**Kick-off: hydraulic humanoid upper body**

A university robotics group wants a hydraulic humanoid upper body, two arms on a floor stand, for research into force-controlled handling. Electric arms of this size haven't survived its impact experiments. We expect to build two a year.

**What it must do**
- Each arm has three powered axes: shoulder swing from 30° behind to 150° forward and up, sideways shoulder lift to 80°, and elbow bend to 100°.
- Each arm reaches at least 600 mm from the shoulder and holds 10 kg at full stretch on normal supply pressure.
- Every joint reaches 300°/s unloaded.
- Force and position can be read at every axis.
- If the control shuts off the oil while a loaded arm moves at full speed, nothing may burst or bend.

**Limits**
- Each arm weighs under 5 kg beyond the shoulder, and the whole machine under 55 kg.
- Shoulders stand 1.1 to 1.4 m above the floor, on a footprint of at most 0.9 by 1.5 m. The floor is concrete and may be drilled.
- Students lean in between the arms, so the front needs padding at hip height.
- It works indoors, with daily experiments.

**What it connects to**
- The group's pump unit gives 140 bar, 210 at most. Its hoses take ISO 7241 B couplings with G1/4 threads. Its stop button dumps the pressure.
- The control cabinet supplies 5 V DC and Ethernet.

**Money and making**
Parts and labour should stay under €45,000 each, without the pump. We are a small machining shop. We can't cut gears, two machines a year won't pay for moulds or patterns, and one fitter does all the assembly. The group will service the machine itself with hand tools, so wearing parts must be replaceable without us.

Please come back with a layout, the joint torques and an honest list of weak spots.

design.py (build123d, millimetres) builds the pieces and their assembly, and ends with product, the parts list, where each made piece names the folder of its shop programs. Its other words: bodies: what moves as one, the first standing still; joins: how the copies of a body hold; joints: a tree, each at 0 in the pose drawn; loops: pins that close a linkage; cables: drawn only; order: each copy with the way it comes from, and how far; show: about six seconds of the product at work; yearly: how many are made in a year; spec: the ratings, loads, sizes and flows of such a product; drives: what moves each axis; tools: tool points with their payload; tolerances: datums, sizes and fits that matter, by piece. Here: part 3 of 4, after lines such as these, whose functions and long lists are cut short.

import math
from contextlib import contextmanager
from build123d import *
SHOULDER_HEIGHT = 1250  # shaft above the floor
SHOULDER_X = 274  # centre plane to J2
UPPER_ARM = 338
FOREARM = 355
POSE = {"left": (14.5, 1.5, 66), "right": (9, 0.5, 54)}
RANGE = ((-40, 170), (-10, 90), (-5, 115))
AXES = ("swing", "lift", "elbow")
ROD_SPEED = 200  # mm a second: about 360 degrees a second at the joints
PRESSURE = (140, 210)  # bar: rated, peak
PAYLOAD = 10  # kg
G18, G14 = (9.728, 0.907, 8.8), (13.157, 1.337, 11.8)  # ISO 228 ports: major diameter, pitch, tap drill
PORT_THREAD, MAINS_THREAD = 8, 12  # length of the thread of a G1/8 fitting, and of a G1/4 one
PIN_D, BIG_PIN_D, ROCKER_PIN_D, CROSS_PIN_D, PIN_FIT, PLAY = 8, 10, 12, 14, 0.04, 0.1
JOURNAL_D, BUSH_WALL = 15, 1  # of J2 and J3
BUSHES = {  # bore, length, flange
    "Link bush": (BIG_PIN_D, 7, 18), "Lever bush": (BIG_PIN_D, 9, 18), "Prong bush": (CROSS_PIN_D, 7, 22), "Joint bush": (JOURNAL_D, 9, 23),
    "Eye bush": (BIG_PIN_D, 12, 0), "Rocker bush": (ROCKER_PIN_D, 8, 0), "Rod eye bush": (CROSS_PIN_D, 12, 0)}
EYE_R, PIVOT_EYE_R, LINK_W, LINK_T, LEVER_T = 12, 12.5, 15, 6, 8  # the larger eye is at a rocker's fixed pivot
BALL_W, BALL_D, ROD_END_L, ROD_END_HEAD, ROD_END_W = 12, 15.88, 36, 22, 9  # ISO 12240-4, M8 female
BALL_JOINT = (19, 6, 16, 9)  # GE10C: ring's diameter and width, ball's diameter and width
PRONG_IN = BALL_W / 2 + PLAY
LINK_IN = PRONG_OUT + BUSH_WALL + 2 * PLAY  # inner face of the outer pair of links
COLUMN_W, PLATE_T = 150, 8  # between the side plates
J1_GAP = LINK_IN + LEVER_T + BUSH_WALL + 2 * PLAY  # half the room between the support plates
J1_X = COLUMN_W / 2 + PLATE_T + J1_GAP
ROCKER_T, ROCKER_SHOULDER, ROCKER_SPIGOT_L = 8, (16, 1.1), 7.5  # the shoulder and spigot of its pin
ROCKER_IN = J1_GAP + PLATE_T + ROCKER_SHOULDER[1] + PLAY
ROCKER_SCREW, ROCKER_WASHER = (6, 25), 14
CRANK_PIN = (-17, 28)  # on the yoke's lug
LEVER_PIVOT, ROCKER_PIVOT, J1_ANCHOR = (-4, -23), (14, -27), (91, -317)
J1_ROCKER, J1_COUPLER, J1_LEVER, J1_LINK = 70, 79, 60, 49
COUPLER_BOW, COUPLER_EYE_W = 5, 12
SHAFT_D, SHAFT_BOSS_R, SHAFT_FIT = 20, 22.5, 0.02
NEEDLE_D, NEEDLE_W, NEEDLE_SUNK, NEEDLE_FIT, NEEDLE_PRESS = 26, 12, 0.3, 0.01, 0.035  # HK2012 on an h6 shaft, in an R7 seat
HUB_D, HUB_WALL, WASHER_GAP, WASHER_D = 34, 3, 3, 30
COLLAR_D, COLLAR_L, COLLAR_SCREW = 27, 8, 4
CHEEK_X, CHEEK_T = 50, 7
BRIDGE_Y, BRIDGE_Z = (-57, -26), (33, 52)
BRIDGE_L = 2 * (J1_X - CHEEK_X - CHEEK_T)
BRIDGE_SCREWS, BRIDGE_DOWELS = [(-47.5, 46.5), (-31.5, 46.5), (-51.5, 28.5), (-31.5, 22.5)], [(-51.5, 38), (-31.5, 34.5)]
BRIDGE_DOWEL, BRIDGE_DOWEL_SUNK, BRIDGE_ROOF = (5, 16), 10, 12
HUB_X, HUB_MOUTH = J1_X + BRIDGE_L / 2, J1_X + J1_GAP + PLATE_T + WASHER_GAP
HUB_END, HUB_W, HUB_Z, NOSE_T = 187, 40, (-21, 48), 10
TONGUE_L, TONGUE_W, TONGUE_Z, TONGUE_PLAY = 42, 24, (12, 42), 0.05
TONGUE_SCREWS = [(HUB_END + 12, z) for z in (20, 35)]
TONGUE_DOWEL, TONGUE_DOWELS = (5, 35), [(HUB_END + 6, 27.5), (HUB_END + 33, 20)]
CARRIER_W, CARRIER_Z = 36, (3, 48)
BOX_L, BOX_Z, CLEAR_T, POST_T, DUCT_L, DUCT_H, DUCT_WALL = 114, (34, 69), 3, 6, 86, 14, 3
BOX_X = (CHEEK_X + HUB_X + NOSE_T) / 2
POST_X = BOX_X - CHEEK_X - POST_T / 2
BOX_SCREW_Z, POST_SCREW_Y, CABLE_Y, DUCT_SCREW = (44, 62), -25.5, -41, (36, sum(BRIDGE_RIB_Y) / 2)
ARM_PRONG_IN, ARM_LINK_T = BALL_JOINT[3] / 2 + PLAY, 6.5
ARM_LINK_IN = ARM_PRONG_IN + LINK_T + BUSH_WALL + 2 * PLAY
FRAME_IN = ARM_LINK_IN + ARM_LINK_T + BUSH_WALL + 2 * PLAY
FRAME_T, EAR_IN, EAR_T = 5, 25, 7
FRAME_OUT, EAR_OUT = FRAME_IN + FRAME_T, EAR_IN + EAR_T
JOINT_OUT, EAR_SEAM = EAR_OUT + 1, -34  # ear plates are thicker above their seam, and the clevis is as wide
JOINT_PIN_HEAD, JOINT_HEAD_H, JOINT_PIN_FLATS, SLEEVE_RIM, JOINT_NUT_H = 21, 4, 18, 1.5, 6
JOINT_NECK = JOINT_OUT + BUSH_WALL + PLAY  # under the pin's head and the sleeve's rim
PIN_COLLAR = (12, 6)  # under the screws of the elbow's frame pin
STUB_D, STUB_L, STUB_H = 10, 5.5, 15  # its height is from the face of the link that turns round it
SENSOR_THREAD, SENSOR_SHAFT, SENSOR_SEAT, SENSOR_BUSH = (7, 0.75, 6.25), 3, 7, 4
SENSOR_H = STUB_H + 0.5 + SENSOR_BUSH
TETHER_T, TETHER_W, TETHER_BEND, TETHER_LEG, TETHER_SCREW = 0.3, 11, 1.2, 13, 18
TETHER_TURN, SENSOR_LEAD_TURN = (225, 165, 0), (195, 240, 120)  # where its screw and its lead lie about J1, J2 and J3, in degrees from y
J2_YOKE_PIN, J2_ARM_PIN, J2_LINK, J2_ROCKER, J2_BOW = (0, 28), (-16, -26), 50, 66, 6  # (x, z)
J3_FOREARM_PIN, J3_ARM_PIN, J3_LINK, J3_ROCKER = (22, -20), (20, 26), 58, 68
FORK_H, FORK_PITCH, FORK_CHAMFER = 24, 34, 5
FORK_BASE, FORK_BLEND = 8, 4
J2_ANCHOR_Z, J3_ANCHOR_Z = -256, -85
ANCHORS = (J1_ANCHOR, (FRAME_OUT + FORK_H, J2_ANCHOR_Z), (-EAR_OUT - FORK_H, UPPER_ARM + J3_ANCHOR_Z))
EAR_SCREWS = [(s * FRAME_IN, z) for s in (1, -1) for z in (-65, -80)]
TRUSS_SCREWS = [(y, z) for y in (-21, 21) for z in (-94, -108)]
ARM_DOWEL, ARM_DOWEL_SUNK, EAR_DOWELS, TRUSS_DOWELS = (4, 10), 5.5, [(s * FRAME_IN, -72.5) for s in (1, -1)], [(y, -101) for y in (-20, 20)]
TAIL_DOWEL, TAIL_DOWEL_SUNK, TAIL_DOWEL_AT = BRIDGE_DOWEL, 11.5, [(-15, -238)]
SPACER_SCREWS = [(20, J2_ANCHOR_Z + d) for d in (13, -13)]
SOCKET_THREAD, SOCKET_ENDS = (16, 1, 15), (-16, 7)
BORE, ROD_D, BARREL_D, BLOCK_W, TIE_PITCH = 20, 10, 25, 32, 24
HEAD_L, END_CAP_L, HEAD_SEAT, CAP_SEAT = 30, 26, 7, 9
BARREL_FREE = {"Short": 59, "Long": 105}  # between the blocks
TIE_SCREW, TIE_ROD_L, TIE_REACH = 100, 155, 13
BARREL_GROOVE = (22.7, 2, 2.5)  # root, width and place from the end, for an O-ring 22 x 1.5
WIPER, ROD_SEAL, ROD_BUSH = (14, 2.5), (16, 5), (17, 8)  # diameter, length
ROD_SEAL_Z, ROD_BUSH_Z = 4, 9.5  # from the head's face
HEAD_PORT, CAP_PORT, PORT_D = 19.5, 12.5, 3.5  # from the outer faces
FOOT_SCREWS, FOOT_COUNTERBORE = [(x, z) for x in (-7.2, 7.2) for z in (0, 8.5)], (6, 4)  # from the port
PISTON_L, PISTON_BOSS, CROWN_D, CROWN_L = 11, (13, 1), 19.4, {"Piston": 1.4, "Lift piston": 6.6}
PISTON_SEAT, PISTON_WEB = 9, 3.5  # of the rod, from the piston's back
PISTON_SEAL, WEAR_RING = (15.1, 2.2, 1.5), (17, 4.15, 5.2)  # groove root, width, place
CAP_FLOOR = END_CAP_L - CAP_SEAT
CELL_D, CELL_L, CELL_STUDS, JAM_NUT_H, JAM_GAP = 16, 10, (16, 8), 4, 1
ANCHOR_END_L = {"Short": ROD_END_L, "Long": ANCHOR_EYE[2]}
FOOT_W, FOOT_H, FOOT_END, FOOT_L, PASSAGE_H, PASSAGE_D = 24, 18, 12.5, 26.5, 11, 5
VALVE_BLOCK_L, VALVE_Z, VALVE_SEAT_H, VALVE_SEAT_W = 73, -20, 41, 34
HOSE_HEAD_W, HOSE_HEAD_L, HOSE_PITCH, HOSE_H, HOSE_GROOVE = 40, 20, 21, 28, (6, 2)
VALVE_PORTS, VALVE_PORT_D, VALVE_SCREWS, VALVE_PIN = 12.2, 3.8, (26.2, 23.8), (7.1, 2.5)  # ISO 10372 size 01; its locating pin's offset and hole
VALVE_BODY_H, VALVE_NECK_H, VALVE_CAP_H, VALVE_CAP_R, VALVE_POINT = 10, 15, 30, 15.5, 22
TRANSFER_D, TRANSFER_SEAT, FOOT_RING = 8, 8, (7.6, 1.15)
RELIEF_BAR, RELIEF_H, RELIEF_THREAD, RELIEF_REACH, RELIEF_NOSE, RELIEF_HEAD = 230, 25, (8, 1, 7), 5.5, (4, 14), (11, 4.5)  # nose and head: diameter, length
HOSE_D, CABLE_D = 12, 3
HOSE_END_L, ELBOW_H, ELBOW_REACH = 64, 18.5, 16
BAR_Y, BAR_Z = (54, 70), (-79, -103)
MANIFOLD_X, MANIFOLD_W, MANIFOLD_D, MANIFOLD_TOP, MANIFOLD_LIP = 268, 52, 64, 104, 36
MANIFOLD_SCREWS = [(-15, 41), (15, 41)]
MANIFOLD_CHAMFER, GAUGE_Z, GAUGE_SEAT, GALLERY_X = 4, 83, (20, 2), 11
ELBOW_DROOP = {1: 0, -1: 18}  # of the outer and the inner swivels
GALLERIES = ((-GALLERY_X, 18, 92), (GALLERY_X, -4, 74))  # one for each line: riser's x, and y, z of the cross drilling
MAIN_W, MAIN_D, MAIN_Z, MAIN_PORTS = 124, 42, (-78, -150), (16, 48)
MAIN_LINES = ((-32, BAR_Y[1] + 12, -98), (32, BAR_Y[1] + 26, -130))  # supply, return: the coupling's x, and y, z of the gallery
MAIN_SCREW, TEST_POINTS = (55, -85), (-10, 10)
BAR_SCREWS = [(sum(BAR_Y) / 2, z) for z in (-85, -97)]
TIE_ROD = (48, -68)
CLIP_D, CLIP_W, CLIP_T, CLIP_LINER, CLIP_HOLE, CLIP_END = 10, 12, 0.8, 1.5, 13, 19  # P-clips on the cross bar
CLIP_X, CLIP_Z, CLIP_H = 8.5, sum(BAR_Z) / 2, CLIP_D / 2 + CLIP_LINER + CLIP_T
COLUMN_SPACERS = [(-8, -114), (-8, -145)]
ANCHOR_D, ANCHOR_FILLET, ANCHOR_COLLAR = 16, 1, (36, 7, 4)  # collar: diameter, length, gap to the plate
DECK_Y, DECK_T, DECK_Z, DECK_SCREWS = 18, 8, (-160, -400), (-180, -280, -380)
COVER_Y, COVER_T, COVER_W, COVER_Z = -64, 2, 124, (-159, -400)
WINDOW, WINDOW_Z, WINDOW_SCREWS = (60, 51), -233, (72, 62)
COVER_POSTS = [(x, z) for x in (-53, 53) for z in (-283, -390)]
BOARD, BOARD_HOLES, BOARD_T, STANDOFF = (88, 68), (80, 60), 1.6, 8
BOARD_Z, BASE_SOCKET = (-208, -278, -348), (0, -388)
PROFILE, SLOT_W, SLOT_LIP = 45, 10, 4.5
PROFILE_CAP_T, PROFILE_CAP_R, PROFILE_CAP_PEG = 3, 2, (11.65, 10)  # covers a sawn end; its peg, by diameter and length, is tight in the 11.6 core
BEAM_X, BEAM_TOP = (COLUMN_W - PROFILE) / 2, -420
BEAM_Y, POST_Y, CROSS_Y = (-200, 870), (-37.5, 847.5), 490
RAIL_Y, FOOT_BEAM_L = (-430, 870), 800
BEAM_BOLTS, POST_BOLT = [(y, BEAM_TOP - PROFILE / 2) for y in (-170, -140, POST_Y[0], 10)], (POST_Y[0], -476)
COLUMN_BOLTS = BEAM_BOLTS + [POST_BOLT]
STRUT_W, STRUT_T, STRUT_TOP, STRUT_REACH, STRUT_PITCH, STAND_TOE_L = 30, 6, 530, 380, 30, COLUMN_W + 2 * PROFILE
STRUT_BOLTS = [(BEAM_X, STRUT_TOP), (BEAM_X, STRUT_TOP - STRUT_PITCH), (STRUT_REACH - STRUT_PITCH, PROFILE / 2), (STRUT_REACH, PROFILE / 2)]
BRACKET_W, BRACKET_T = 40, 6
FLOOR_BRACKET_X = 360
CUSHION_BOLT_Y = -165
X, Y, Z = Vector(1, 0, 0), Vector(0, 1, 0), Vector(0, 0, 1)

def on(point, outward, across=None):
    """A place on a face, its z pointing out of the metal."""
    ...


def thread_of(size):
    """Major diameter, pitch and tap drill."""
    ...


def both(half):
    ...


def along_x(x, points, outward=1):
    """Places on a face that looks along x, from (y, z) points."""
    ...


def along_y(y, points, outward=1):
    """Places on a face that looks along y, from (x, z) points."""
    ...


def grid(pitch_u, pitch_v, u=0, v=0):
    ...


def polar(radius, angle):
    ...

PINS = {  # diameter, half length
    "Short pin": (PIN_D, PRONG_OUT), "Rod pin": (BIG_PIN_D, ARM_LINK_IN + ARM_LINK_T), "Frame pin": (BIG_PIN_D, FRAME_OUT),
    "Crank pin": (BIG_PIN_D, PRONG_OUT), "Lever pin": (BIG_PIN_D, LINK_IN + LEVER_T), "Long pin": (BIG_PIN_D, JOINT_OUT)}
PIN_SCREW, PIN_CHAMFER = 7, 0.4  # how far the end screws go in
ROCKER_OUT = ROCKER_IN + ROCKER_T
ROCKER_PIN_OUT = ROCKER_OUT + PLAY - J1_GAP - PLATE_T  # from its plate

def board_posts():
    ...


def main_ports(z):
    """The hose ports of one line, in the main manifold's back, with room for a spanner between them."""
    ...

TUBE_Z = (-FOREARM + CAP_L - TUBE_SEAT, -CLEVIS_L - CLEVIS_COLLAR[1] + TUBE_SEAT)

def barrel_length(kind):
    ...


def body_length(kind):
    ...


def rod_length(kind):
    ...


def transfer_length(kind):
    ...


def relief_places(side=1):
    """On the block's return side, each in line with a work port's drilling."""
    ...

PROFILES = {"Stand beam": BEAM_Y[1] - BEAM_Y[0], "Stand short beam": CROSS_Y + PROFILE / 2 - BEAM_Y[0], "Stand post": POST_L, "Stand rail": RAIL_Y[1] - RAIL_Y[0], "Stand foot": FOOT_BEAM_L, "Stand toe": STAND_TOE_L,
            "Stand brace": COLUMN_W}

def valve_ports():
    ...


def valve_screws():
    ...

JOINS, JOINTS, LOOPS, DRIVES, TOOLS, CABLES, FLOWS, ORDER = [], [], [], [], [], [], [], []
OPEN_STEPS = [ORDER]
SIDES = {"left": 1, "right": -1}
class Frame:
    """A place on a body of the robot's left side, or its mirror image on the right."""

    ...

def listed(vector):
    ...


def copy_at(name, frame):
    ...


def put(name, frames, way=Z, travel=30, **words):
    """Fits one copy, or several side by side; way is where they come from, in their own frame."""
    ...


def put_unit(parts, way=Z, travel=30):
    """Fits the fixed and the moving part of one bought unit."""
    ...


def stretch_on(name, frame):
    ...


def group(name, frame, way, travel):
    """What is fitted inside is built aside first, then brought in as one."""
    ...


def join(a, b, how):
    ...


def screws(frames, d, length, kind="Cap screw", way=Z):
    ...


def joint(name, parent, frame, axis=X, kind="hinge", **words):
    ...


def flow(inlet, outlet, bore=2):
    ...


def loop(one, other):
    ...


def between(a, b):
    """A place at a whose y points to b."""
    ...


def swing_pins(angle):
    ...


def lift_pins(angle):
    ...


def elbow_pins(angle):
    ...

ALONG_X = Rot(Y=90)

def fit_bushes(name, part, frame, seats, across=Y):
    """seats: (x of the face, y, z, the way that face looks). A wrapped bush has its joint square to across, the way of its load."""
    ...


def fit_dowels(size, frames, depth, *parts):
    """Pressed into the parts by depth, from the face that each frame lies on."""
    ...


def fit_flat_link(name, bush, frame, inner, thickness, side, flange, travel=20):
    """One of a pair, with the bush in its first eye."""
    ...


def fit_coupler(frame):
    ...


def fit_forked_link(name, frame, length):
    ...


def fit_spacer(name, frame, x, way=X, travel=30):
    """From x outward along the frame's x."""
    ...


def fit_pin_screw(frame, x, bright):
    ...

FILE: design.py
def fit_pin(name, frame, bright=False, collars=False):
    half = PINS[name][1] + PLAY
    put(name, frame * ALONG_X, Z, round(2 * half + 5))
    for s in (1, -1):
        if collars:
            end = frame * on(X * s * half, X * s)
            put("Pin collar", end, Z, 10)
            screws(end * Pos(0, 0, PIN_COLLAR[1]), 5, PIN_COLLAR[1] + PIN_SCREW - 1, "Thread lock screw")
        else:
            fit_pin_screw(frame, s * half, bright)


def fit_needle_bearing(frame, housing, travel):
    cup, _ = put_unit([("Needle bearing cup", frame), ("Needle bearing cage", Frame(frame.place, "frame", frame.hand))], Z, travel)
    join(cup, housing, "press")


def fit_sensor(axis, link, x, stub):
    """Its tether stands on the link's face at x, and its shaft slips into the stub. Returns where its lead leaves it."""
    outward = X * math.copysign(1, x)
    foot, lead = (link * on(X * x, outward, Vector(0, *polar(1, turn[axis])).cross(outward)) for turn in (TETHER_TURN, SENSOR_LEAD_TURN))
    case = foot * Pos(0, 0, SENSOR_H)
    with group("sensor", foot, Z, 15):
        put("Sensor tether", foot)
        put_unit([("Potentiometer case", case), ("Potentiometer shaft", Frame(case.place, stub.body, case.hand))], Z, 15)
        put("Sensor nut", case * on(-Z * TETHER_T, -Z), Z, 12)
    screws(foot * Pos(0, TETHER_SCREW, TETHER_T), 3, 6, "Button screw")
    put("Set screw M3x4", stub * on((0, SENSOR_SHAFT / 2 + 4, -STUB_L / 2), Y), Z, 6)  # tightened with the wiper at mid-track and the joint at mid-range
    return lead * on((0, 6.5, SENSOR_H + 5), Y)


def fit_joint_tube(frame, plates):
    tube = put("Joint tube", frame * ALONG_X, Z, 2 * FRAME_OUT + 3)
    for plate in plates:
        join(tube, plate, "press")


def fit_joint_pin(axis, fixed, moving):
    """J2 or J3: the pin and its sleeve are clamped on the tube and run in the fork's bushes; the sensor is on the nut's side."""
    pin, rim = fixed * Rot(X=180) * ALONG_X, JOINT_NECK + SLEEVE_RIM
    put("Joint pin", pin, Z, 2 * JOINT_OUT + STUB_H + 5)
    put("Joint sleeve", fixed * on(-X * rim, X), -Z, 26)
    put("Joint nut", fixed * on(-X * rim, -X), Z, 15)  # with thread lock
    return fit_sensor(axis, moving, -JOINT_OUT, pin * on(-Z * (JOINT_OUT + STUB_H), -Z, X))


def fit_anchor_fork(frame, length):
    put("Anchor fork", frame, Z, 20)
    screws(frame.each(Pos(0, y, FORK_BASE) for y in both(FORK_PITCH / 2)), 6, length)


# ---- Cylinder with its valve ----
def fit_rod_end(frame, ball_body):
    put_unit([("Rod end", frame), ("Rod end ball", Frame(frame.place, ball_body, frame.hand))], Z, 20)


def fit_ball_eye(name, frame, ball_body):
    with group(name.lower(), frame, Z, 20):
        eye = put(name, frame)
        ring, _ = put_unit([("Ball joint ring", frame), ("Ball joint ball", Frame(frame.place, ball_body, frame.hand))], X, 12)
        join(ring, eye, "press")


def fit_rod_eye(frame):
    with group("rod eye", frame, Z, 20):
        fit_bushes("Rod eye bush", put("Rod eye", frame), frame, [(BALL_W / 2, 0, 0, 1)], Z)


def fit_valve(block, point):
    """Its pin keeps the supply port on the block's -x side; it is ordered with its lead over that port or over the return. Returns where the lead leaves."""
    face = block * on((0, -VALVE_SEAT_H, VALVE_Z), -Y, Z)
    valve, cap = (face * Rot(Z=0 if way > 0 else 180) for way in (block.side, point))
    with group("valve", valve, Z, 20):
        put_unit([("Servo valve", valve), ("Valve cap", cap)])
        put("O-ring 5x1", valve.each(Pos(x, y, 0.4) for x, y in valve_ports()), -Z, 5)
    screws(valve.each(Pos(x, y, VALVE_BODY_H) for x, y in valve_screws()), 4, 16, way=[Z * 38])
    return cap * on((0, VALVE_POINT - 1, VALVE_NECK_H), -Z)

def fit_cylinder(name, kind, plane, anchor, pin, pin_frame, turn, valve_on_head, point):
    """From the anchor on the plane's body to a pin of the linkage. Returns its drive pair, hose mouths and leads."""
    length = math.dist(anchor, pin)
    eye = (plane * between(anchor, pin) * Rot(X=-90)).of(f"{name} barrel")
    tip = (eye * Pos(0, 0, length)).of(f"{name} rod")
    nut = eye * Pos(0, 0, ANCHOR_END_L[kind])
    cell = nut * Pos(0, 0, JAM_NUT_H + JAM_GAP)
    cap = cell * Pos(0, 0, CELL_L) * Rot(Z=turn)
    head = cap * Pos(0, 0, body_length(kind))
    rod = tip * Pos(0, 0, -ROD_END_L - rod_length(kind))
    piston = rod * Pos(0, 0, -PISTON_SEAT)
    tube, ring = cap * Pos(0, 0, CAP_FLOOR), BARREL_GROOVE[2] + BARREL_GROOVE[1] / 2

    with group("cylinder", eye, X, 30):
        gland = put("Cylinder head", head)
        put("Rod seal", head * on(-Z * ROD_SEAL_Z, -Z), Z, HEAD_L)
        join(put("Rod bush", head * Pos(0, 0, -ROD_BUSH_Z) * Rot(X=180), Z, HEAD_L), gland, "press")
        join(put("Wiper", head * Pos(0, 0, -WIPER[1]), Z, 5), gland, "press")
        with group("barrel", tube, -Z, 12):
            barrel = put(f"{kind} barrel", tube)
            for z in (ring, barrel_length(kind) - ring):
                stretch_on("O-ring 22x1.5", tube * Pos(0, 0, z))
        with group("piston rod", rod, -Z, body_length(kind) + 60):
            plunger = put("Lift piston" if name == "lift" else "Piston", piston)
            stretch_on("Piston seal", piston * Pos(0, 0, PISTON_SEAL[2] + 0.05))
            stretch_on("Wear ring", piston * Pos(0, 0, WEAR_RING[2] + 0.05))
            join(put(f"{kind} piston rod", rod, Z, 12), plunger, "glue")  # anaerobic: it seals the screw's hole and locks its thread
            screws(piston * on(Z * (PISTON_SEAT - PISTON_WEB), -Z), 5, 12, way=[Z * 21])
        with group("end cap", cap, -Z, 15):
            put("Cylinder cap", cap)
            put("Load cell", cell, -Z, 12)  # up to its shoulder, with thread lock
            put("Jam nut", nut, -Z, 18)  # locks the eye once it is turned square to the valve, which moves it by 0.3 at most
            if kind == "Short":
                fit_rod_end(eye * Rot(X=180), plane.body)
            else:
                fit_ball_eye("Anchor eye", eye * Rot(X=180), plane.body)
        corners = head.each(Pos(x, y) for x, y in grid(TIE_PITCH, TIE_PITCH))
        if kind == "Short":
            screws(corners, 4, TIE_SCREW)
            fit_ball_eye("Ball eye", tip, pin_frame.body)  # up to the rod's shoulder, with thread lock; the rod is held by its flats, and turns freely to suit
        else:
            put("Tie rod", [c * Pos(0, 0, TIE_ROD_L - TIE_REACH - HEAD_L - BARREL_FREE[kind]) for c in corners], Z, TIE_ROD_L)
            put("Nut M4", corners, Z, 10)
            fit_rod_eye(tip)

        ports = [head * Pos(0, -BLOCK_W / 2, -HEAD_PORT), cap * Pos(0, -BLOCK_W / 2, CAP_PORT) * Rot(Y=180)]
        block, foot = ports if valve_on_head else ports[::-1]
        with group("valve block", block, -Y, 20):
            body = put("Valve block", block)
            join(put("Expander plug", block * Pos(0, -PASSAGE_H, FOOT_END), Z, 8), body, "press")  # it slips in, and its ball then spreads it into the wall
            put("Relief valve", block.each(relief_places(block.side)), Z, RELIEF_NOSE[1] + 2)
            transfer = block * Pos(0, -PASSAGE_H, FOOT_END - VALVE_BLOCK_L + TRANSFER_SEAT - 0.25) * Rot(Y=180)
            with group("transfer tube", transfer, Z, 12):
                put(f"{kind} transfer tube", transfer)
                for z in (2.8, transfer_length(kind) - 2.8):
                    stretch_on("O-ring 6x1", transfer * Pos(0, 0, z))
            put("Port foot", foot, Z, 12)
            put("O-ring 4.5x1.5", [port * on(-Y * FOOT_RING[1] / 2, Y) for port in (block, foot)], Z, 5)
        screws([f for port in ports for f in port.each(along_y(FOOT_COUNTERBORE[1] - FOOT_H, FOOT_SCREWS, -1))], 3, 18)
        lead = fit_valve(block, point)
        hoses = block.each(on((x, -HOSE_H, FOOT_END - VALVE_BLOCK_L), -Z, Y) for x in both(HOSE_PITCH / 2))
        put("Hose end", hoses, Z, 12)  # here and on the manifolds the ends come crimped to their hoses, and go on last

    for x, hose in zip(both(VALVE_PORTS / 2), hoses):
        flow(hose.point(Z * 30), block.point((x, 3 - VALVE_SEAT_H, VALVE_Z)))
    chambers = [head.point((0, ROD_D / 2 + 2, -HEAD_PORT)), tube.point(Z * PISTON_BOSS[1] / 2)]
    for z, chamber in zip(both(VALVE_PORTS / 2), chambers[::-1] if valve_on_head else chambers):
        flow(block.point((0, 3 - VALVE_SEAT_H, VALVE_Z + z)), chamber, 1)
    joint(f"{name} anchor", plane, eye)  # the ball joints work as hinges
    loop(tip, pin_frame)
    return {"pair": [barrel, plunger], "eyes": (eye, tip), "hoses": [h * Pos(0, 0, HOSE_END_L) for h in hoses], "valve": lead, "cell": cell * Pos(0, 0, CELL_L / 2 + 2)}


def eye_distance(axis, angle):
    """Between a cylinder's two eyes, with its joint at that angle."""
    return math.dist(ANCHORS[axis], (swing_pins, lift_pins, elbow_pins)[axis](angle)[0])


def stroke(hand, axis, angle):
    return round(eye_distance(axis, angle) - eye_distance(axis, POSE[hand][axis]), 2)


def drive(axis, parent, frame, way, cylinder):
    """One of the robot's axes, and the cylinder's stroke that runs it through its range."""
    name = AXES[axis]
    joint(name, parent, frame, way, range=[end - POSE[frame.hand][axis] for end in RANGE[axis]])
    joint(f"{name} stroke", *cylinder["eyes"], Z, "slide", range=sorted(stroke(frame.hand, axis, end) for end in RANGE[axis]))
    area = math.pi / 4 * (BORE**2 - (ROD_D**2 if axis else 0))  # J1 lifts by pushing, J2 and J3 by pulling
    rated, peak = (round(bar / 10 * area, -2) for bar in PRESSURE)
    DRIVES.append({"joint": f"{frame.hand} {name} stroke", "by": cylinder["pair"], "rated": rated, "peak": peak, "speed": ROD_SPEED, "brake": False})


# ---- Stand ----
def fit_hammer_nut(face):
    """face: on the profile, z outward and y along the slot."""
    nut = face * Pos(0, 0, -SLOT_LIP)
    put("Hammer nut", nut, Z, 15, turn={"at": listed(nut.point()), "axis": listed(nut.way(Z)), "angle": 90})


def fit_profile(name, frame, travel, both_ends=True):
    """A lying profile, with a cap on its far end and, unless something else covers it, on its near end."""
    profile = put(name, frame, Y, travel)
    for end in [frame * Pos(0, 0, PROFILES[name])] + [frame * Rot(X=180)] * both_ends:
        join(put("Profile cap", end, Z, PROFILE_CAP_PEG[1] + 2), profile, "press")


def fit_bracket(frame, slots=(Y, Y), name="Corner bracket"):
    """slots: the way of the slot under each leg, along the leg or across it; None for a leg on the floor."""
    faces = [(face, slot) for face, slot in zip((frame * Pos(0, PROFILE / 2), frame * on(Z * PROFILE / 2, Y, X)), slots) if slot is not None]
    for face, slot in faces:
        fit_hammer_nut(face * Rot(Z=0 if slot == Y else 90))
    put(name, frame, Y + Z, 20)
    for face, _ in faces:
        screws(face * Pos(0, 0, BRACKET_T), 8, 16, "Button screw", [Z * 60, X * 30])


def fit_strut(floor, y):
    """On the front faces of a post and its foot."""
    faces = [floor * on((x, y - PROFILE / 2, z), -Y, X if x == BEAM_X else Z) for x, z in STRUT_BOLTS]
    for face in faces:
        fit_hammer_nut(face)
    put("Stand strut", floor * on((0, y - (PROFILE + STRUT_T) / 2, 0), Z, -Y), X, 20)
    screws([face * Pos(0, 0, STRUT_T) for face in faces], 8, 16, "Button screw")


def build_stand():
    h, under = PROFILE / 2, SHOULDER_HEIGHT + BEAM_TOP - PROFILE
    floors = [Frame(Location(), hand=hand) for hand in SIDES]
    toe = RAIL_Y[0] + h
    for y in POST_Y:
        fit_profile("Stand foot", floors[0] * on((-FOOT_BEAM_L / 2, y, h), X, Y), 50)
    fit_profile("Stand toe", floors[0] * on((-STAND_TOE_L / 2, toe, h), X, Y), 50)
    for floor in floors:
        fit_profile("Stand rail", floor * on((BEAM_X, RAIL_Y[1], 3 * h), -Y, X), 20)
        for y in (toe, *POST_Y):
            fit_bracket(floor * Pos(BEAM_X + h, y, PROFILE) * Rot(Z=-90), (Y, X))
        posts = POST_Y if floor.side > 0 else POST_Y[:1]  # three legs: only the left beam runs on to a rear post
        put("Stand post", floor.each(Pos(BEAM_X, y, 2 * PROFILE) for y in posts), Z, 20)
        fit_profile("Stand beam" if floor.side > 0 else "Stand short beam", floor * on((BEAM_X, BEAM_Y[0], under + h), Y, -X), 20, both_ends=False)  # the cushion covers its front end
        for y, inward in zip(posts, (1, -1)):
            fit_bracket(floor * on((BEAM_X, y + inward * h, 2 * PROFILE), Z, X * inward))
            fit_bracket(floor * on((BEAM_X, y + inward * h, under), -Z, -X * inward))
            fit_strut(floor, y)
    put("Stand brace", floors[0] * on((-COLUMN_W / 2, CROSS_Y, under - h), X, Y), -Y, 20)
    for floor in floors:
        fit_bracket(floor * on((BEAM_X, CROSS_Y - h, under), -Z, X), (Y, X))
        for y in POST_Y:
            fit_bracket(floor * Pos(FLOOR_BRACKET_X, y + h), (None, X), "Floor bracket")


# ---- Column ----
def torso(hand):
    return Frame(Pos(0, 0, SHOULDER_HEIGHT), hand=hand)


def yoke_frame(hand):
    return (torso(hand) * Rot(X=-POSE[hand][0])).of("yoke")


def swing_rocker(hand):
    return (torso(hand) * Pos(J1_X) * between(ROCKER_PIVOT, swing_pins(POSE[hand][0])[0])).of("swing rocker")


def fit_plate(name, hand, side):
    """A plate beside the J1 linkage, with its rocker."""
    plane = torso(hand) * Pos(J1_X)
    plate, pin = put(name, plane * Pos(side * (J1_GAP + PLATE_T / 2))), plane * on((side * (J1_GAP + PLATE_T), *ROCKER_PIVOT), X * side)
    join(put("Rocker pin", pin, Z, 10), plate, "press")
    fit_flat_link("Swing rocker", "Rocker bush", swing_rocker(hand), ROCKER_IN, ROCKER_T, side, side)
    screws(pin * Pos(0, 0, ROCKER_PIN_OUT), *ROCKER_SCREW, "Washer screw")
    put("Flange nut", pin * on(-Z * PLATE_T, -Z), Z, 10)


def fit_side_plate(hand, travel):
    column = torso(hand)
    for point in COLUMN_BOLTS:
        fit_hammer_nut(column * on((COLUMN_W / 2, *point), X, Z if point in BEAM_BOLTS else Y))
    with group("side plate", column, X, travel):
        fit_plate("Side plate", hand, -1)
    screws(column.each(along_x(COLUMN_W / 2 + PLATE_T, COLUMN_BOLTS)), 8, 20, "Button screw")


def build_column():
    """Returns the supply socket."""
    left, end = torso("left"), HUB_END + STUB_H + 5
    fit_side_plate("left", 20)
    with group("shoulder shaft", left, -X, end - COLUMN_W / 2):
        put("Shoulder shaft", left * ALONG_X)
        for hand in SIDES:
            column, yoke, boss = torso(hand), yoke_frame(hand), COLUMN_W / 2 - WASHER_GAP
            collar = column * on(X * (CHEEK_X - PLAY - COLLAR_L), X, Z)
            put("Shaft collar", collar, Z, end - CHEEK_X + COLLAR_L)
            put("Set screw M4x4", collar * on((0, SHAFT_D / 2 + 4, COLLAR_L / 2), Y), Z, 6)
            with group("yoke cheek", yoke, X, end - CHEEK_X):
                fit_needle_bearing(yoke * on(X * (boss - NEEDLE_SUNK - NEEDLE_W), X), put(yoke.handed("yoke cheek"), yoke), 15)
            fit_spacer("Thrust washer", column, boss + PLAY / 2, X, end - boss)
    fit_side_plate("right", end - COLUMN_W / 2)
    for point in COLUMN_SPACERS:
        fit_spacer("Column spacer", left * Pos(0, *point), -COLUMN_W / 2, -Y, 40)
    with group("board deck", left, -Y, 110):
        put("Board deck", left)
        socket = left * on((BASE_SOCKET[0], DECK_Y + DECK_T, BASE_SOCKET[1]), Y)
        put("Supply socket", socket, Z, 24)
        put("Standoff", left.each(along_y(DECK_Y, board_posts(), -1)), Z, 8)
        put("Servo board", left.each(on((0, DECK_Y - STANDOFF, z), -Y, X) for z in BOARD_Z), Z, 20)
        screws(left.each(along_y(DECK_Y - STANDOFF - BOARD_T, board_posts(), -1)), 3, 6, "Button screw")
        put("Cover post", left.each(along_y(DECK_Y, COVER_POSTS, -1)), Z, 10)
        screws(left.each(along_y(DECK_Y + DECK_T, COVER_POSTS)), 4, 16)
    with group("main manifold", left, Y, 40):
        put("Cross bar", left)
        put("Main manifold", left, Y, 10)
        screws(left.each(along_y(BAR_Y[0], [(x, MAIN_SCREW[1]) for x in both(MAIN_SCREW[0])], -1)), 5, 25)
        for (x, y, z), coupling in zip(MAIN_LINES, ("Supply nipple", "Return socket")):
            for s in (1, -1):
                put("Taper plug", left * on((s * MAIN_W / 2, y, z), X * s), Z, 10)
            put(coupling, left * on((x, y, MAIN_Z[1]), -Z, Y), Z, 14)
            put("Hose end", left.each(on((u, BAR_Y[1] + MAIN_D, v), Y, X) for u, v in main_ports(z)), Z, 10)
    put("Anchor shaft", left * Pos(0, *J1_ANCHOR) * ALONG_X, Z, 2 * round(J1_X) + 20)
    for hand in SIDES:
        column, face = torso(hand), COLUMN_W / 2 + PLATE_T
        put("Set screw M5x12", column * Pos(face - PLATE_T / 2, 0, SHAFT_D / 2 + 12), Z, 14)
        screws(column.each(along_x(face, COLUMN_SPACERS)), 5, 16, "Button screw")
        screws(column.each(along_x(face, [(DECK_Y + DECK_T / 2, z) for z in DECK_SCREWS])), 4, 16, "Button screw")
        anchor = column * Pos(0, *J1_ANCHOR)
        fit_spacer("Anchor spacer", anchor, face)
        collar = anchor * on(X * (face + ANCHOR_COLLAR[2]), X, Z)
        put("Anchor collar", collar, Z, 30)
        put("Set screw M4x10", collar * on((0, ANCHOR_D / 2 + 10, ANCHOR_COLLAR[1] / 2), Y), Z, 12)
    return socket


def close_column():
    left, behind = torso("left"), COVER_Y + COVER_T
    window = grid(*WINDOW_SCREWS, 0, WINDOW_Z)
    put("Test point", left.each(Pos(x, MAIN_LINES[0][1], MAIN_Z[0]) for x in TEST_POINTS), Z, 10)
    for s in (1, -1):
        clip = left * on((s * CLIP_X, BAR_Y[0], CLIP_Z), -Y, X * s)
        put("P-clip", clip, Z, 20)
        screws(clip * Pos(CLIP_HOLE, 0, 2 * CLIP_T), 5, 10, "Button screw")
    with group("front cover", left, -Y, 30):
        put("Front cover", left)
        put("Window pane", left * on((0, behind, WINDOW_Z), Y, X), Z, 10)
        screws(left.each(along_y(COVER_Y, window, -1)), 3, 10, "Button screw")
        put("Nut M3", left.each(along_y(behind + CLEAR_T, window)), Z, 8)
    screws(left.each(along_y(COVER_Y, COVER_POSTS, -1)), 4, 10, "Thread lock screw")
    put("Cushion", left, -Y, 150)
    screws(left.each(on((x, CUSHION_BOLT_Y, BEAM_TOP - PROFILE), -Z) for x in both(BEAM_X)), 8, 60)


# ---- Shoulder swing, J1 ----
def build_swing(hand):
    column, yoke, rocker = torso(hand), yoke_frame(hand), swing_rocker(hand)
    plane, bridge, end = column * Pos(J1_X), yoke * Pos(J1_X), HUB_END + STUB_H + 5
    cross, knuckle, crank = swing_pins(POSE[hand][0])
    coupler = (plane * between(cross, knuckle)).of("swing coupler")
    lever = (plane * between(LEVER_PIVOT, knuckle)).of("swing lever")
    link = (plane * between(knuckle, crank)).of("swing link")
    cross_pin, lever_pin, crank_pin = rocker * Pos(0, J1_ROCKER), lever * Pos(0, J1_LEVER), link * Pos(0, J1_LINK)

    with group("lever axle", plane, X, 20):
        put("Lever axle", plane * Pos(0, *LEVER_PIVOT) * ALONG_X)
        fit_flat_link("Swing lever", "Lever bush", lever, LINK_IN, LEVER_T, -1, -1)
    with group("yoke bridge", bridge, X, 30):
        part = put("Yoke bridge", bridge)
        fit_bushes("Eye bush", part, bridge, [(COUPLER_EYE_W / 2, *CRANK_PIN, 1)])
        fit_dowels(BRIDGE_DOWEL, [f for s in (1, -1) for f in bridge.each(along_x(s * BRIDGE_L / 2, BRIDGE_DOWELS, s))], BRIDGE_DOWEL_SUNK, part)
        for s in (1, -1):
            fit_flat_link("Swing link", "Link bush", link, PRONG_IN, LINK_T, s, s, 8)
        fit_pin("Crank pin", crank_pin, True)
    screws(yoke.each(along_x(CHEEK_X, BRIDGE_SCREWS, -1)), 6, 20)
    cylinder = fit_cylinder("swing", "Long", plane, J1_ANCHOR, cross, cross_pin, 180, True, -1)
    fit_pin_screw(plane * Pos(0, *J1_ANCHOR), BALL_JOINT[3] / 2 + PLAY, True)
    fit_coupler(coupler)
    put("Cross pin", cross_pin * ALONG_X, Z, 60)
    fit_pin_screw(cross_pin, -ROCKER_OUT, True)
    fit_flat_link("Swing lever", "Lever bush", lever, LINK_IN, LEVER_T, 1, 1)
    fit_pin("Lever pin", lever_pin, True)

    put("Bar block", plane, Y, 30)
    fit_spacer("Tie spacer", plane * Pos(0, *TIE_ROD), -J1_GAP, Y, 30)
    with group("support plate", plane, X, end - J1_X - J1_GAP):
        fit_plate("Support plate", hand, 1)
    screws(plane.each(along_x(J1_GAP + PLATE_T, BAR_SCREWS)), 5, 70)
    screws(plane * on((-J1_GAP - PLATE_T, *TIE_ROD), -X, Y), 4, 70, way=[Z * 72, X * 150])
    put("Nut M4", plane * on((J1_GAP + PLATE_T, *TIE_ROD), X), Z, 18)
    fit_pin_screw(cross_pin, ROCKER_OUT, True)

    fit_spacer("Thrust washer", column, HUB_MOUTH - WASHER_GAP + PLAY / 2, X, end - HUB_MOUTH + WASHER_GAP)
    with group("yoke hub", yoke, X, end - HUB_MOUTH):
        hub = put(yoke.handed("yoke hub"), yoke)
        for x in (HUB_END - HUB_WALL - NEEDLE_SUNK, HUB_MOUTH + NEEDLE_SUNK + NEEDLE_W):
            fit_needle_bearing(yoke * on(X * x, -X), hub, round(x - HUB_MOUTH + 3))
    screws(yoke.each(along_x(HUB_X + NOSE_T, BRIDGE_SCREWS)), 6, 20)
    cylinder["sensor"] = fit_sensor(0, yoke, HUB_END, column * on(X * (HUB_END + STUB_H), X, -Y))
    cylinder["hub"] = hub

    drive(0, column, yoke, -X, cylinder)
    for name, parent, frame in (("rocker", plane, rocker), ("lever", plane, lever), ("coupler", rocker, coupler), ("link", lever, link)):
        joint(f"swing {name}", parent, frame)
    loop(coupler * Pos(0, J1_COUPLER), lever)
    loop(crank_pin, yoke)
    return cylinder


def build_cable_box(yoke):
    box, top = yoke * Pos(BOX_X), BRIDGE_Z[1]
    put("Cable duct", yoke * Pos(J1_X), Z, 20)
    screws(yoke.each(Pos(J1_X + x, DUCT_SCREW[1], top + DUCT_H) for x in both(DUCT_SCREW[0])), 3, 10)
    put("Box post", box.each(Pos(x) for x in both(POST_X)), Z, 20)
    screws(box.each(Pos(x, POST_SCREW_Y, BOX_Z[1]) for x in both(POST_X)), 3, 22)
    put("Box front", box, -Y, 20)
    for z, length in zip(BOX_SCREW_Z, (6, 10)):
        screws(box.each(along_y(BRIDGE_Y[0] - CLEAR_T, [(x, z) for x in both(POST_X)], -1)), 3, length)


def build_manifold(yoke):
    """Returns the hose mouths: of the mains on top, and on its outer and inner side."""
    block, mouths = yoke * Pos(MANIFOLD_X), {"top": [], 1: [], -1: []}
    with group("shoulder manifold", block, Z, 30):
        put(yoke.handed("shoulder manifold"), block)
        put("Screw plug", block.each(along_y(GAUGE_SEAT[1] - MANIFOLD_D / 2, [(x, GAUGE_Z) for x, _, _ in GALLERIES], -1)), Z, 16)
        for x, y, z in GALLERIES:
            swivels = [(s, "Swivel elbow", block * on((s * MANIFOLD_W / 2, y, z), X * s, Vector(0, *polar(1, -droop)).cross(X * s))) for s, droop in ELBOW_DROOP.items()]
            for key, name, elbow in (("top", "Elbow", block * Pos(x, y, MANIFOLD_TOP)), *swivels):
                put(name, elbow, Z, 10)
                end = elbow * on((0, ELBOW_REACH, ELBOW_H), Y, Z)
                put("Hose end", end, Z, 10)
                mouths[key].append(end * Pos(0, 0, HOSE_END_L))
    for s in (1, -1):
        screws(block.each(along_y(s * MANIFOLD_D / 2, MANIFOLD_SCREWS, s)), 4, 12)
    return mouths


# ---- Upper arm with J2, and forearm with J3 ----
OUTWARD = Rot(Z=-90)  # turns a linkage's plane to face the front


def build_upper_arm(arm):
    """Returns the socket on its inner side."""
    plane, block = arm * OUTWARD, put("Arm block", arm)
    fit_dowels(ARM_DOWEL, [f for s in (1, -1) for f in arm.each(along_x(s * FRAME_IN, TRUSS_DOWELS, s) + along_y(s * EAR_IN, EAR_DOWELS, s))], ARM_DOWEL_SUNK, block)
    fit_dowels(TAIL_DOWEL, [f for s in (1, -1) for f in arm.each(along_x(s * FRAME_IN, TAIL_DOWEL_AT, s))], TAIL_DOWEL_SUNK, block)
    plates = [put("Truss plate", arm * Pos(FRAME_IN + FRAME_T / 2), X, 10)]
    put(arm.handed("spacer block"), arm, -X, 10)
    socket = arm * on((-FRAME_OUT, 0, J2_ANCHOR_Z), -X)
    with group("inner truss plate", arm, -X, 20):
        plates.append(put("Truss plate", arm * Pos(-FRAME_IN - FRAME_T / 2)))
        put("Panel socket", socket, Z, 24)
        put("Panel nut", socket * on(-Z * FRAME_T, -Z), Z, 15)
    for s in (1, -1):
        screws(arm.each(along_x(s * FRAME_OUT, TRUSS_SCREWS, s)), 4, 12)
        screws(arm.each(along_x(s * FRAME_OUT, SPACER_SCREWS, s)), 5, 12)
    fit_joint_tube(arm * Pos(0, 0, -UPPER_ARM), plates)
    for s in (1, -1):
        with group("ear plate", plane, X * s, 10):
            fit_bushes("Joint bush", put("Left ear plate" if s == arm.side else "Right ear plate", plane), plane, [(s * JOINT_OUT, 0, 0, s)])
        screws(arm.each(along_y(-s * EAR_OUT, EAR_SCREWS, -s)), 5, 16)
    fit_anchor_fork(plane * Pos(0, FRAME_OUT, J2_ANCHOR_Z) * Rot(X=-90), 20)
    fit_anchor_fork(arm * Pos(0, -EAR_OUT, J3_ANCHOR_Z) * Rot(X=90), 25)
    return socket


def fit_rod_linkage(name, plane, anchor, pin, pair, pair_pivot, fork, fork_pivot, fork_length, way, *layout):
    """An arm cylinder with the forked link and the pair of flat links on its rod end."""
    links = (plane * between(pair_pivot, pin)).of(pair.lower())
    forked = (plane * between(pin, fork_pivot)).of(fork.lower())
    rod_pin = links * Pos(0, math.dist(pair_pivot, pin))
    with group(f"{name} linkage", plane, way, 120):
        cylinder = fit_cylinder(name, "Short", plane, anchor, pin, rod_pin, *layout)
        fit_forked_link(fork, forked, fork_length)
        for s in (1, -1):
            fit_flat_link(pair, "Link bush", links, ARM_LINK_IN, ARM_LINK_T, s, s)
        fit_pin("Rod pin", rod_pin, True)
    fit_pin("Short pin", plane * Pos(0, *anchor))
    joint(fork.lower(), links, forked)
    return cylinder, links, forked * Pos(0, fork_length)


def fit_frame_pin(frame, way, collars=False):
    fit_spacer("Link spacer", frame, PLAY - ARM_LINK_IN, way, 40)
    fit_pin("Frame pin", frame, collars=collars)


def build_arm(hand, hub):
    _, lift_angle, elbow_angle = POSE[hand]
    yoke = yoke_frame(hand)
    shoulder = yoke * Pos(SHOULDER_X) * OUTWARD
    arm = (yoke * Pos(SHOULDER_X) * Rot(Y=-lift_angle)).of("upper arm")
    plane, elbow = arm * OUTWARD, arm * Pos(0, 0, -UPPER_ARM)
    forearm = (elbow * Rot(X=-elbow_angle)).of("forearm")

    with group("shoulder arm", shoulder, Y, TONGUE_L + 3):
        carrier = put("Shoulder arm", shoulder)
        fit_joint_tube(shoulder, [carrier])
    fit_dowels(TONGUE_DOWEL, yoke.each(along_y(-CARRIER_W / 2, TONGUE_DOWELS, -1)), (CARRIER_W + TONGUE_DOWEL[1]) / 2, hub, carrier)  # their holes are reamed through both at assembly
    for s in (1, -1):
        screws(yoke.each(along_y(s * CARRIER_W / 2, TONGUE_SCREWS, s)), 6, 16)
    with group("upper arm", arm, -Z, 60):
        socket = build_upper_arm(arm)
    sensor = fit_joint_pin(1, shoulder, plane)
    pin, crank = lift_pins(lift_angle)
    lift, links, eye = fit_rod_linkage("lift", plane, ANCHORS[1], pin, "Lift link", crank, "Lift rocker", J2_ARM_PIN, J2_ROCKER, Y, -90, False, -1)
    fit_frame_pin(shoulder * Pos(0, *J2_YOKE_PIN), Z)
    fit_pin("Long pin", plane * Pos(0, *J2_ARM_PIN))
    drive(1, yoke, plane, X, lift)
    joint("lift link", yoke, links)
    loop(eye, arm)
    lift["sensor"] = sensor

    pin, crank = elbow_pins(elbow_angle)
    bend, links, eye = fit_rod_linkage("elbow", elbow, ANCHORS[2], pin, "Elbow rocker", J3_ARM_PIN, "Elbow link", crank, J3_LINK, -Y, 180, True, 1)
    fit_frame_pin(elbow * Pos(0, *J3_ARM_PIN), Y, collars=True)
    with group("forearm", forearm, -Z, 110):
        clevis = put("Clevis", forearm)
        fit_bushes("Joint bush", clevis, forearm, [(s * JOINT_OUT, 0, 0, s) for s in (1, -1)])
        tube = put("Carbon tube", forearm * Pos(0, 0, TUBE_Z[0]), -Z, 35)
        cap = put("Forearm cap", forearm * Pos(0, 0, -FOREARM), -Z, 35)
        join(tube, clevis, "glue")
        join(tube, cap, "glue")
    bend["sensor"] = fit_joint_pin(2, elbow, forearm)
    fit_pin("Long pin", forearm * Pos(0, *J3_FOREARM_PIN))
    drive(2, arm, forearm, -X, bend)
    joint("elbow rocker", arm, links)
    loop(eye, forearm)
    TOOLS.append({"on": cap, "at": listed(forearm.point(-Z * FOREARM)), "payload_kg": PAYLOAD})
    return arm, socket, lift, bend


def build_robot():
    build_stand()
    base_socket = build_column()
    swings = {hand: build_swing(hand) for hand in SIDES}
    for hand in SIDES:
        arm, socket, lift, bend = build_arm(hand, swings[hand]["hub"])
        mouths = build_manifold(yoke_frame(hand))
        build_cable_box(yoke_frame(hand))
        lay_hoses(arm, mouths, swings[hand], lift, bend)
        lay_leads(arm, socket, swings[hand], lift, bend)
    lay_supply(base_socket)
    close_column()


# ---- Hoses and leads: the points that they pass, supply before return on the left, return before supply on the right ----
SWING_HOSES = {
    "left": [[(111, 141, -288), (91, 208, -302), (53, 274, -237), (24, 253, -132)], [(90, 133, -280), (70, 191, -297), (39, 252, -250), (20, 242, -162)]],
    "right": [[(111, 137, -283), (91, 196, -297), (54, 254, -248), (24, 242, -161)], [(89, 139, -289), (65, 209, -309), (28, 280, -237), (17, 253, -129)]]}
MAIN_HOSES = {  # 525 long at least: the shoulder's full swing needs 470
    "left": [[(53, 249, -97), (90, 300, -89), (127, 326, -63), (161, 333, -25), (209, 307, 38), (250, 223, 79)],
             [(61, 218, -140), (102, 242, -166), (163, 251, -179), (222, 256, -166), (280, 255, -110), (298, 238, -10), (290, 192, 66)]],
    "right": [[(54, 240, -128), (92, 305, -100), (148, 330, -47), (196, 325, -4), (235, 290, 48), (254, 208, 88)],
              [(65, 226, -106), (112, 248, -146), (170, 245, -166), (226, 242, -145), (288, 245, -74), (335, 236, 15), (320, 188, 82)]]}
ELBOW_HOSES = {  # on the upper arm, then on the yoke
    "left": [([(3, -90, -66), (-26, -67, -30), (-57, -43, -24), (-87, -1, -37), (-98, 54, -46), (-90, 118, -43)], [(193, 171, -15), (211, 172, 29)]),
             ([(-20, -93, -75), (-46, -70, -50), (-71, -29, -48), (-84, 36, -57), (-76, 100, -61)], [(213, 148, -36), (222, 148, 8)])],
    "right": [([(3, -88, -62), (-34, -64, -29), (-73, -33, -28), (-100, 21, -38), (-104, 93, -42)], [(182, 162, -22), (206, 170, 25)]),
              ([(-23, -93, -74), (-58, -71, -53), (-87, -37, -50), (-105, 20, -59), (-104, 88, -64)], [(188, 140, -42), (214, 146, 6)])]}
# With the arm out level, the lift hoses pass under the swivels' ends and loop back into them, at 38 radius or more; that takes 345 of their 355.
LIFT_HOSES = [[(312, 165, 88), (310, 206, 35), (308, 167, -15), (308, 72, -25)], [(313, 158, 76), (324, 197, 29), (335, 166, -17), (331, 66, -29)]]
ARM_TRUNK = [(2, 3, -106), (4, 3, -69), (-11, 4, -51), (-31, 8, -55), (-52, 0, -76), (-62, -16, -62)]  # ends in a loop that pays out 60 as J2 lifts
YOKE_TRUNK = [(220, -26, -17), (219, -37, 20), (200, CABLE_Y, 48), (170, CABLE_Y, 57.5), (150, CABLE_Y, 57.5), (60, CABLE_Y, 57.5), (39, -37, 56)]
NECK_TRUNK = [(12, -6, 38), (6, 26, -7), (8, 46, -48), *((CLIP_X, BAR_Y[0] - CLIP_H, CLIP_Z + d) for d in (10, -10)), (9, 44, -128), (10, 8, -152), (14, -23, -179)]

LEADS = {  # until they join the trunk, or reach their board
    "elbow plug": [(-47, 20, -310), (-35, 26, -284), (-32, 24, -240), (-37, 4, -215), (-52, -6, -238)],
    "elbow cell": [(4, -34, -136), (16, -19, -143), (15, -2, -139), (6, 1, -118)],
    "elbow valve": [(19, -103, -231), (-8, -101, -242), (-33, -86, -224), (-39, -72, -188), (-33, -54, -150), (-23, -41, -148), (-16, -23, -154), (-14, 0, -147), (-1, 0, -122)],
    "elbow sensor": [(1, 0, -250), (-5, 2, -202), (-5, 6, -145)],
    "lift cell": [(43, 31, -216), (26, 44, -218), (7, 37, -204), (3, 11, -165)],
    "lift valve": [(68, 58, -163), (56, 68, -135), (26, 61, -134), (8, 32, -143), (2, 11, -132)],
    "lift sensor": [(-18, 52, -34), (-33, 30, -60)],
    "swing sensor": [(211, -26, 0), (210, -39, 18)],
    "swing valve": [(78, 60, -142), (64, 43, -148), (53, 18, -152), (48, -8, -166), (46, -34, -205), (36, -46, -275), (36, -14, -330)],
    "swing cell": [(103, 40, -300), (98, 12, -330), (80, -5, -342), (55, -17, -346), (41, -11, -348)]}
PLUG_X, PLUG_Z = 37, {"valve": 15, "cell": 0, "sensor": -15}  # on a board, for each of its two axes
POWER_PLUG, LINK_PLUG = (-13, -28), (12, -28)
LANE_PITCH, NECK_TIES = CABLE_D + 0.2, (0, 2)  # of the leads in a bundle; the points of the neck where it is tied


def cable(d, start, ways, end):
    """From the mouth start, through (frame, point) pairs, into the mouth end."""
    spots = [start.point(), *(frame.point(point) for frame, point in ways), end.point()]
    heads = [start.way(Z), *((b - a).normalized() + (c - b).normalized() for a, b, c in zip(spots, spots[1:], spots[2:])), end.way(-Z)]
    bodies = [start.body, *(frame.body for frame, _ in ways), end.body]
    CABLES.append({"d": d, "finish": "black rubber", "through": [[body, listed(spot), listed(head.normalized())] for body, spot, head in zip(bodies, spots, heads)]})


def via(frame, points):
    return [(frame, Vector(point)) for point in points]


def lane(ways, k):
    """Strand k of a round bundle of seven; strand 0 is its core."""
    spots = [(frame.place * Pos(point)).position for frame, point in ways]
    across, strand = Y, []
    for i, (frame, _) in enumerate(ways):
        head = (spots[min(i + 1, len(spots) - 1)] - spots[max(i - 1, 0)]).normalized()
        across = (across - head * across.dot(head)).normalized()
        aside = (across * math.cos(k * math.pi / 3) + head.cross(across) * math.sin(k * math.pi / 3)) * (LANE_PITCH if k else 0)
        strand.append((frame, (frame.place.inverse() * Pos(spots[i] + aside)).position))
    return strand


def lay_hoses(arm, mouths, swing, lift, bend):
    column, yoke = torso(arm.hand), yoke_frame(arm.hand)
    for k, (_, _, z) in enumerate(MAIN_LINES[::arm.side]):  # the valves aren't mirrored, so on the right the second hose is the supply
        near, far = (column * on((x, BAR_Y[1] + MAIN_D + HOSE_END_L, z), Y) for x in MAIN_PORTS)
        on_arm, on_yoke = ELBOW_HOSES[arm.hand][k]
        cable(HOSE_D, swing["hoses"][k], via(column, SWING_HOSES[arm.hand][k]), near)
        cable(HOSE_D, far, via(column, MAIN_HOSES[arm.hand][k]), mouths["top"][k])
        cable(HOSE_D, mouths[1][k], via(yoke, LIFT_HOSES[k]), lift["hoses"][k])
        cable(HOSE_D, bend["hoses"][k], via(arm, on_arm) + via(yoke, on_yoke), mouths[-1][k])


def board_plug(column, board, x, z):
    return column * on((x, DECK_Y - STANDOFF - BOARD_T, BOARD_Z[board] + z), -Y)


def lay_leads(arm, socket, swing, lift, bend):
    column, yoke = torso(arm.hand), yoke_frame(arm.hand)
    trunk = via(arm, ARM_TRUNK) + via(yoke, YOKE_TRUNK) + via(column, NECK_TRUNK)
    own, cell = 0 if arm.side > 0 else 1, CELL_D / 2

    def lead(start, frame, name, board, x, strand=None, skip=0):
        kind = name.split()[1]
        z = BOARD_Z[board] + PLUG_Z[kind]
        bundle = [] if strand is None else lane(trunk, strand)[skip:]
        approach = [(0.5 * x, -34, z + 16)] if z + 16 < NECK_TRUNK[-1][2] - 20 and bundle else []
        cable(CABLE_D, start, via(frame, LEADS[name]) + bundle + via(column, approach + [(0.96 * x, -14, z + 1)] * bool(bundle)), board_plug(column, board, x, PLUG_Z[kind]))

    cable(CABLE_D, bend["sensor"], via(arm, LEADS["elbow plug"]), socket * Pos(0, 0, SOCKET_ENDS[1]))
    lead(bend["cell"] * on(-Y * cell, -Y), arm, "elbow cell", own, -PLUG_X, 0)
    lead(bend["valve"], arm, "elbow valve", own, -PLUG_X, 3)
    lead(socket * on(Z * SOCKET_ENDS[0], -Z), arm, "elbow sensor", own, -PLUG_X, 2)
    lead(lift["cell"] * on(-X * cell, -X), arm, "lift cell", own, PLUG_X, 1)
    lead(lift["valve"], arm, "lift valve", own, PLUG_X, 5)
    lead(lift["sensor"], arm, "lift sensor", own, PLUG_X, 4, 4)
    lead(swing["sensor"], yoke, "swing sensor", 2, PLUG_X, 6, len(ARM_TRUNK) + 2)
    lead(swing["valve"], column, "swing valve", 2, PLUG_X)
    lead(swing["cell"] * on(-Y * cell, -Y), column, "swing cell", 2, PLUG_X)
    spots = [(column.place.inverse() * frame.place * Pos(point)).position for frame, point in trunk[-len(NECK_TRUNK) - 1:]]
    for k in NECK_TIES:
        before, spot, after = spots[k:k + 3]
        head = (spot - before).normalized() + (after - spot).normalized()
        OPEN_STEPS[-1].append({"put": [copy_at("Cable tie", column * on(spot, head, head.cross(X)))], "in_place": "tied"})


def lay_supply(socket):
    column = torso("left")
    for board, z in enumerate(BOARD_Z):
        for k, (x, low) in enumerate((POWER_PLUG, LINK_PLUG)):
            aside = Vector(math.copysign(2, x), 0, LANE_PITCH * (1 - board))
            start = column * on(Vector(BASE_SOCKET[0], DECK_Y + DECK_T + SOCKET_ENDS[0], BASE_SOCKET[1]) + aside, -Y)
            rise = [(x / 2, -34 - 4 * board, -384), (x, -44 - 4 * board, z + low - 22), (x, -16, z + low - 1)] if board < 2 else [(x / 5, -14, -397), (0.6 * x, -29, -387), (1.1 * x, -16, z + low + 3)]
            cable(CABLE_D, start, via(column, rise), board_plug(column, board, x, low))


# ---- Pieces ----
BLACK, RED, BLUE = "#121212 anodised aluminium", "#b3141e anodised aluminium", "#14479c anodised aluminium"
STRONG, PLAIN, SHAFTING = "aluminium 7075-T6", "aluminium 6061-T6", "hardened shaft steel"
MADE = [
    (STRONG, BLACK, ["Side plate", "Support plate", "Left yoke cheek", "Right yoke cheek", "Yoke bridge", "Left yoke hub", "Right yoke hub", "Shoulder arm", "Left ear plate", "Right ear plate", "Arm block",
                     "Truss plate", "Left spacer block", "Right spacer block", "Anchor fork", "Clevis", "Main manifold", "Left shoulder manifold", "Right shoulder manifold", "Valve block", "Port foot"]),
    (STRONG, RED, ["Swing rocker", "Swing coupler", "Swing link", "Lift link", "Lift rocker", "Elbow rocker", "Elbow link"]),
    (STRONG, BLUE, ["Cylinder head", "Cylinder cap", "Short barrel", "Long barrel"]),
    (STRONG, "aluminium", ["Piston", "Lift piston"]),
    (PLAIN, BLACK, ["Cross bar", "Bar block", "Column spacer", "Tie spacer", "Cover post", "Board deck", "Front cover", "Anchor collar", "Pin collar", "Forearm cap"]),
    (PLAIN, "aluminium", ["Link spacer", "Anchor spacer", "Stand strut"]),
    ("aluminium 6063-T6", "aluminium", list(PROFILES)),
    (SHAFTING, "chrome", ["Short piston rod", "Long piston rod", "Short pin", "Frame pin"]),
    (SHAFTING, "steel", ["Shoulder shaft"]),
    ("alloy steel 42CrMo4", "steel", ["Rod pin", "Crank pin", "Lever pin", "Long pin", "Cross pin", "Rocker pin", "Lever axle", "Anchor shaft", "Joint sleeve", "Joint tube", "Link trunnion"]),
    ("alloy steel 42CrMo4", "nickel steel", ["Joint pin", "Rod eye", "Anchor eye", "Ball eye"]),
    ("alloy steel 42CrMo4", "#b3141e paint", ["Swing lever"]),
    ("stainless steel 303", "stainless steel", ["Shaft collar", "Short transfer tube", "Long transfer tube"]),
    ("stainless spring steel 301", "stainless steel", ["Sensor tether"]),
    ("phosphor bronze", "bronze", ["Rod bush", "Thrust washer"]),
    ("acrylic", "clear", ["Box front", "Box post", "Window pane"]),
    ("acetal (POM)", "black plastic", ["Cable duct"]),
    ("FR4", "black plastic", ["Servo board"]),
]


def thread(male, size, start, end):
    d, pitch, _ = thread_of(size)
    return {"male": male, "d": d, "pitch": pitch, "from": list(start), "to": list(end)}


def stud(size, length):
    return thread(True, size, (0, 0, 0), (0, 0, -length))


def bought(name, finish, material, grams, *threads):
    return {"bought": name, "finish": finish, "material": material, "grams": grams, **({"threads": list(threads)} if threads else {})}


def standard(name):
    """A screw, nut or O-ring, from its size in its name."""
    kind, size = name.rsplit(" ", 1)
    if kind == "O-ring":  # hard, since they seal the full pressure without back-up rings
        return {"bought": f"ORING {size}, NBR 90 Shore A", "finish": "black rubber", "material": "rubber NBR"}
    norm, finish = {"Cap screw": ("ISO4762", "blackened steel"), "Button screw": ("ISO7380", "stainless steel" if size.startswith("M8") else "blackened steel"), "Set screw": ("ISO4026", "blackened steel"),
                    "Nut": ("ISO4032", "blackened steel")}[kind]
    return {"bought": f"{norm} {size}", "finish": finish}


def bush(d, length, flange):
    """Steel-backed, with a PTFE lining."""
    outside = d + 2 * BUSH_WALL
    volume = math.pi / 4 * ((outside**2 - d**2) * length + max(0, flange**2 - outside**2) * BUSH_WALL)
    name = f"flanged composite bush {d} x {outside} x {length}, flange {flange}" if flange else f"wrapped composite bush {d} x {outside} x {length}"
    return bought(name, "bronze", "steel", round(0.0075 * volume, 1))


def dowel(d, length):
    return bought(f"hardened dowel pin {d} m6 x {length}, steel, ISO 8734", "steel", "bearing steel", round(0.00785 * math.pi / 4 * d**2 * length, 1))


NEEDLE_BEARING = "drawn cup needle bearing HK2012, 20 x 26 x 12"
BALL_JOINT_NAME = "spherical plain bearing GE10C, 10 x 19 x 9, PTFE lined"
ROD_END = "female rod end M8, right-hand, bore 8, 10 kN, ISO 12240-4"
POTENTIOMETER = "conductive plastic potentiometer 5 kOhm, 13 mm, endless, 340 degrees, bush M7 x 0.75, plain shaft 3"
VALVE = "two-stage servo valve, ISO 10372 size 01, 7 l/min, 210 bar, coils in parallel 62 Ohm 20 mA"
ELBOW_THREADS = stud(G18, PORT_THREAD), thread(False, G18, (0, ELBOW_REACH, ELBOW_H), (0, ELBOW_REACH - PORT_THREAD - 2, ELBOW_H))
BOUGHT = {
    "Rod end": bought(ROD_END, "zinc steel", "steel", 32, thread(False, 8, (0, 0, -ROD_END_L), (0, 0, 16 - ROD_END_L))),
    "Rod end ball": bought(ROD_END, "chrome", "steel", 10),
    "Load cell": bought("in-line load cell 10 kN, strain gauge bridge 350 Ohm, M8 studs", "stainless steel", "stainless steel", 27, stud(8, CELL_STUDS[0]), thread(True, 8, (0, 0, CELL_L), (0, 0, CELL_L + CELL_STUDS[1]))),
    "Jam nut": {"bought": "ISO4035 M8", "finish": "zinc steel"},
    "Ball joint ring": bought(BALL_JOINT_NAME, "steel", "steel", 4.5),
    "Ball joint ball": bought(BALL_JOINT_NAME, "chrome", "bearing steel", 7),
    "Needle bearing cup": bought(NEEDLE_BEARING, "steel", "steel", 7.7),
    "Needle bearing cage": bought(NEEDLE_BEARING, "steel", "bearing steel", 6.3),
    "Servo valve": bought(VALVE, "stainless steel", "stainless steel", 95),
    "Valve cap": bought(VALVE, "black paint", "aluminium", 35),
    "Potentiometer case": bought(POTENTIOMETER, "nickel steel", "brass", 6, stud(SENSOR_THREAD, SENSOR_BUSH)),
    "Potentiometer shaft": bought(POTENTIOMETER, "stainless steel", "stainless steel", 1),
    "Sensor nut": bought("thin panel nut M7x0.75, hexagon 10, 2 thick, brass", "nickel", "brass", 0.8, thread(False, SENSOR_THREAD, (0, 0, 0), (0, 0, 2))),
    **{name: bush(*sizes) for name, sizes in BUSHES.items()},
    **{f"Dowel {d}x{length}": dowel(d, length) for d, length in (ARM_DOWEL, BRIDGE_DOWEL, TONGUE_DOWEL)},
    "Rod seal": bought("hydraulic rod seal 10 x 16 x 5, polyurethane u-cup, 400 bar", "blue rubber", "TPU", 0.7),
    "Wiper": bought("rod wiper 10 x 14 x 2.5, NBR in a steel case", "black rubber", "rubber NBR", 0.5),
    "Piston seal": bought("piston seal 20 x 15.1 x 2.1, PTFE slide ring on an NBR energiser, 400 bar", "brown rubber", "rubber NBR", 0.5),
    "Wear ring": {**bought("split wear ring 20 x 17 x 4, bronze-filled PTFE", "brown plastic", "PTFE", 1), "flexible": True},
    "Hose end": bought("crimped hose end DN 5 with swivel stud G1/8, 250 bar", "zinc steel", "steel", 62, stud(G18, PORT_THREAD)),
    "Elbow": bought("adjustable elbow G1/8 male to female, 250 bar", "zinc steel", "steel", 52, *ELBOW_THREADS),
    "Swivel elbow": bought("swivel elbow G1/8 male to female, 250 bar", "zinc steel", "steel", 62, *ELBOW_THREADS),
    "Supply nipple": bought("hydraulic quick coupling nipple ISO 7241 B, G1/4, 350 bar", "zinc steel", "steel", 58, stud(G14, MAINS_THREAD)),
    "Return socket": bought("hydraulic quick coupling socket ISO 7241 B, G1/4, 350 bar", "zinc steel", "steel", 140, stud(G14, MAINS_THREAD)),
    "Test point": bought("hydraulic test point with cap, G1/8, 400 bar", "zinc steel", "steel", 42, stud(G18, PORT_THREAD)),
    "Screw plug": bought("screw plug DIN 908 G1/4 with seal", "grey steel", "steel", 16, stud(G14, MAINS_THREAD)),
    "Taper plug": bought("taper plug DIN 906 R1/8", "zinc steel", "steel", 4, stud(G18, PORT_THREAD)),
    "Flanged screw M5x6": bought("flanged button screw ISO 7380-2 M5 x 6, thread lock", "stainless steel", "stainless steel", 2, stud(5, PIN_SCREW - 1)),
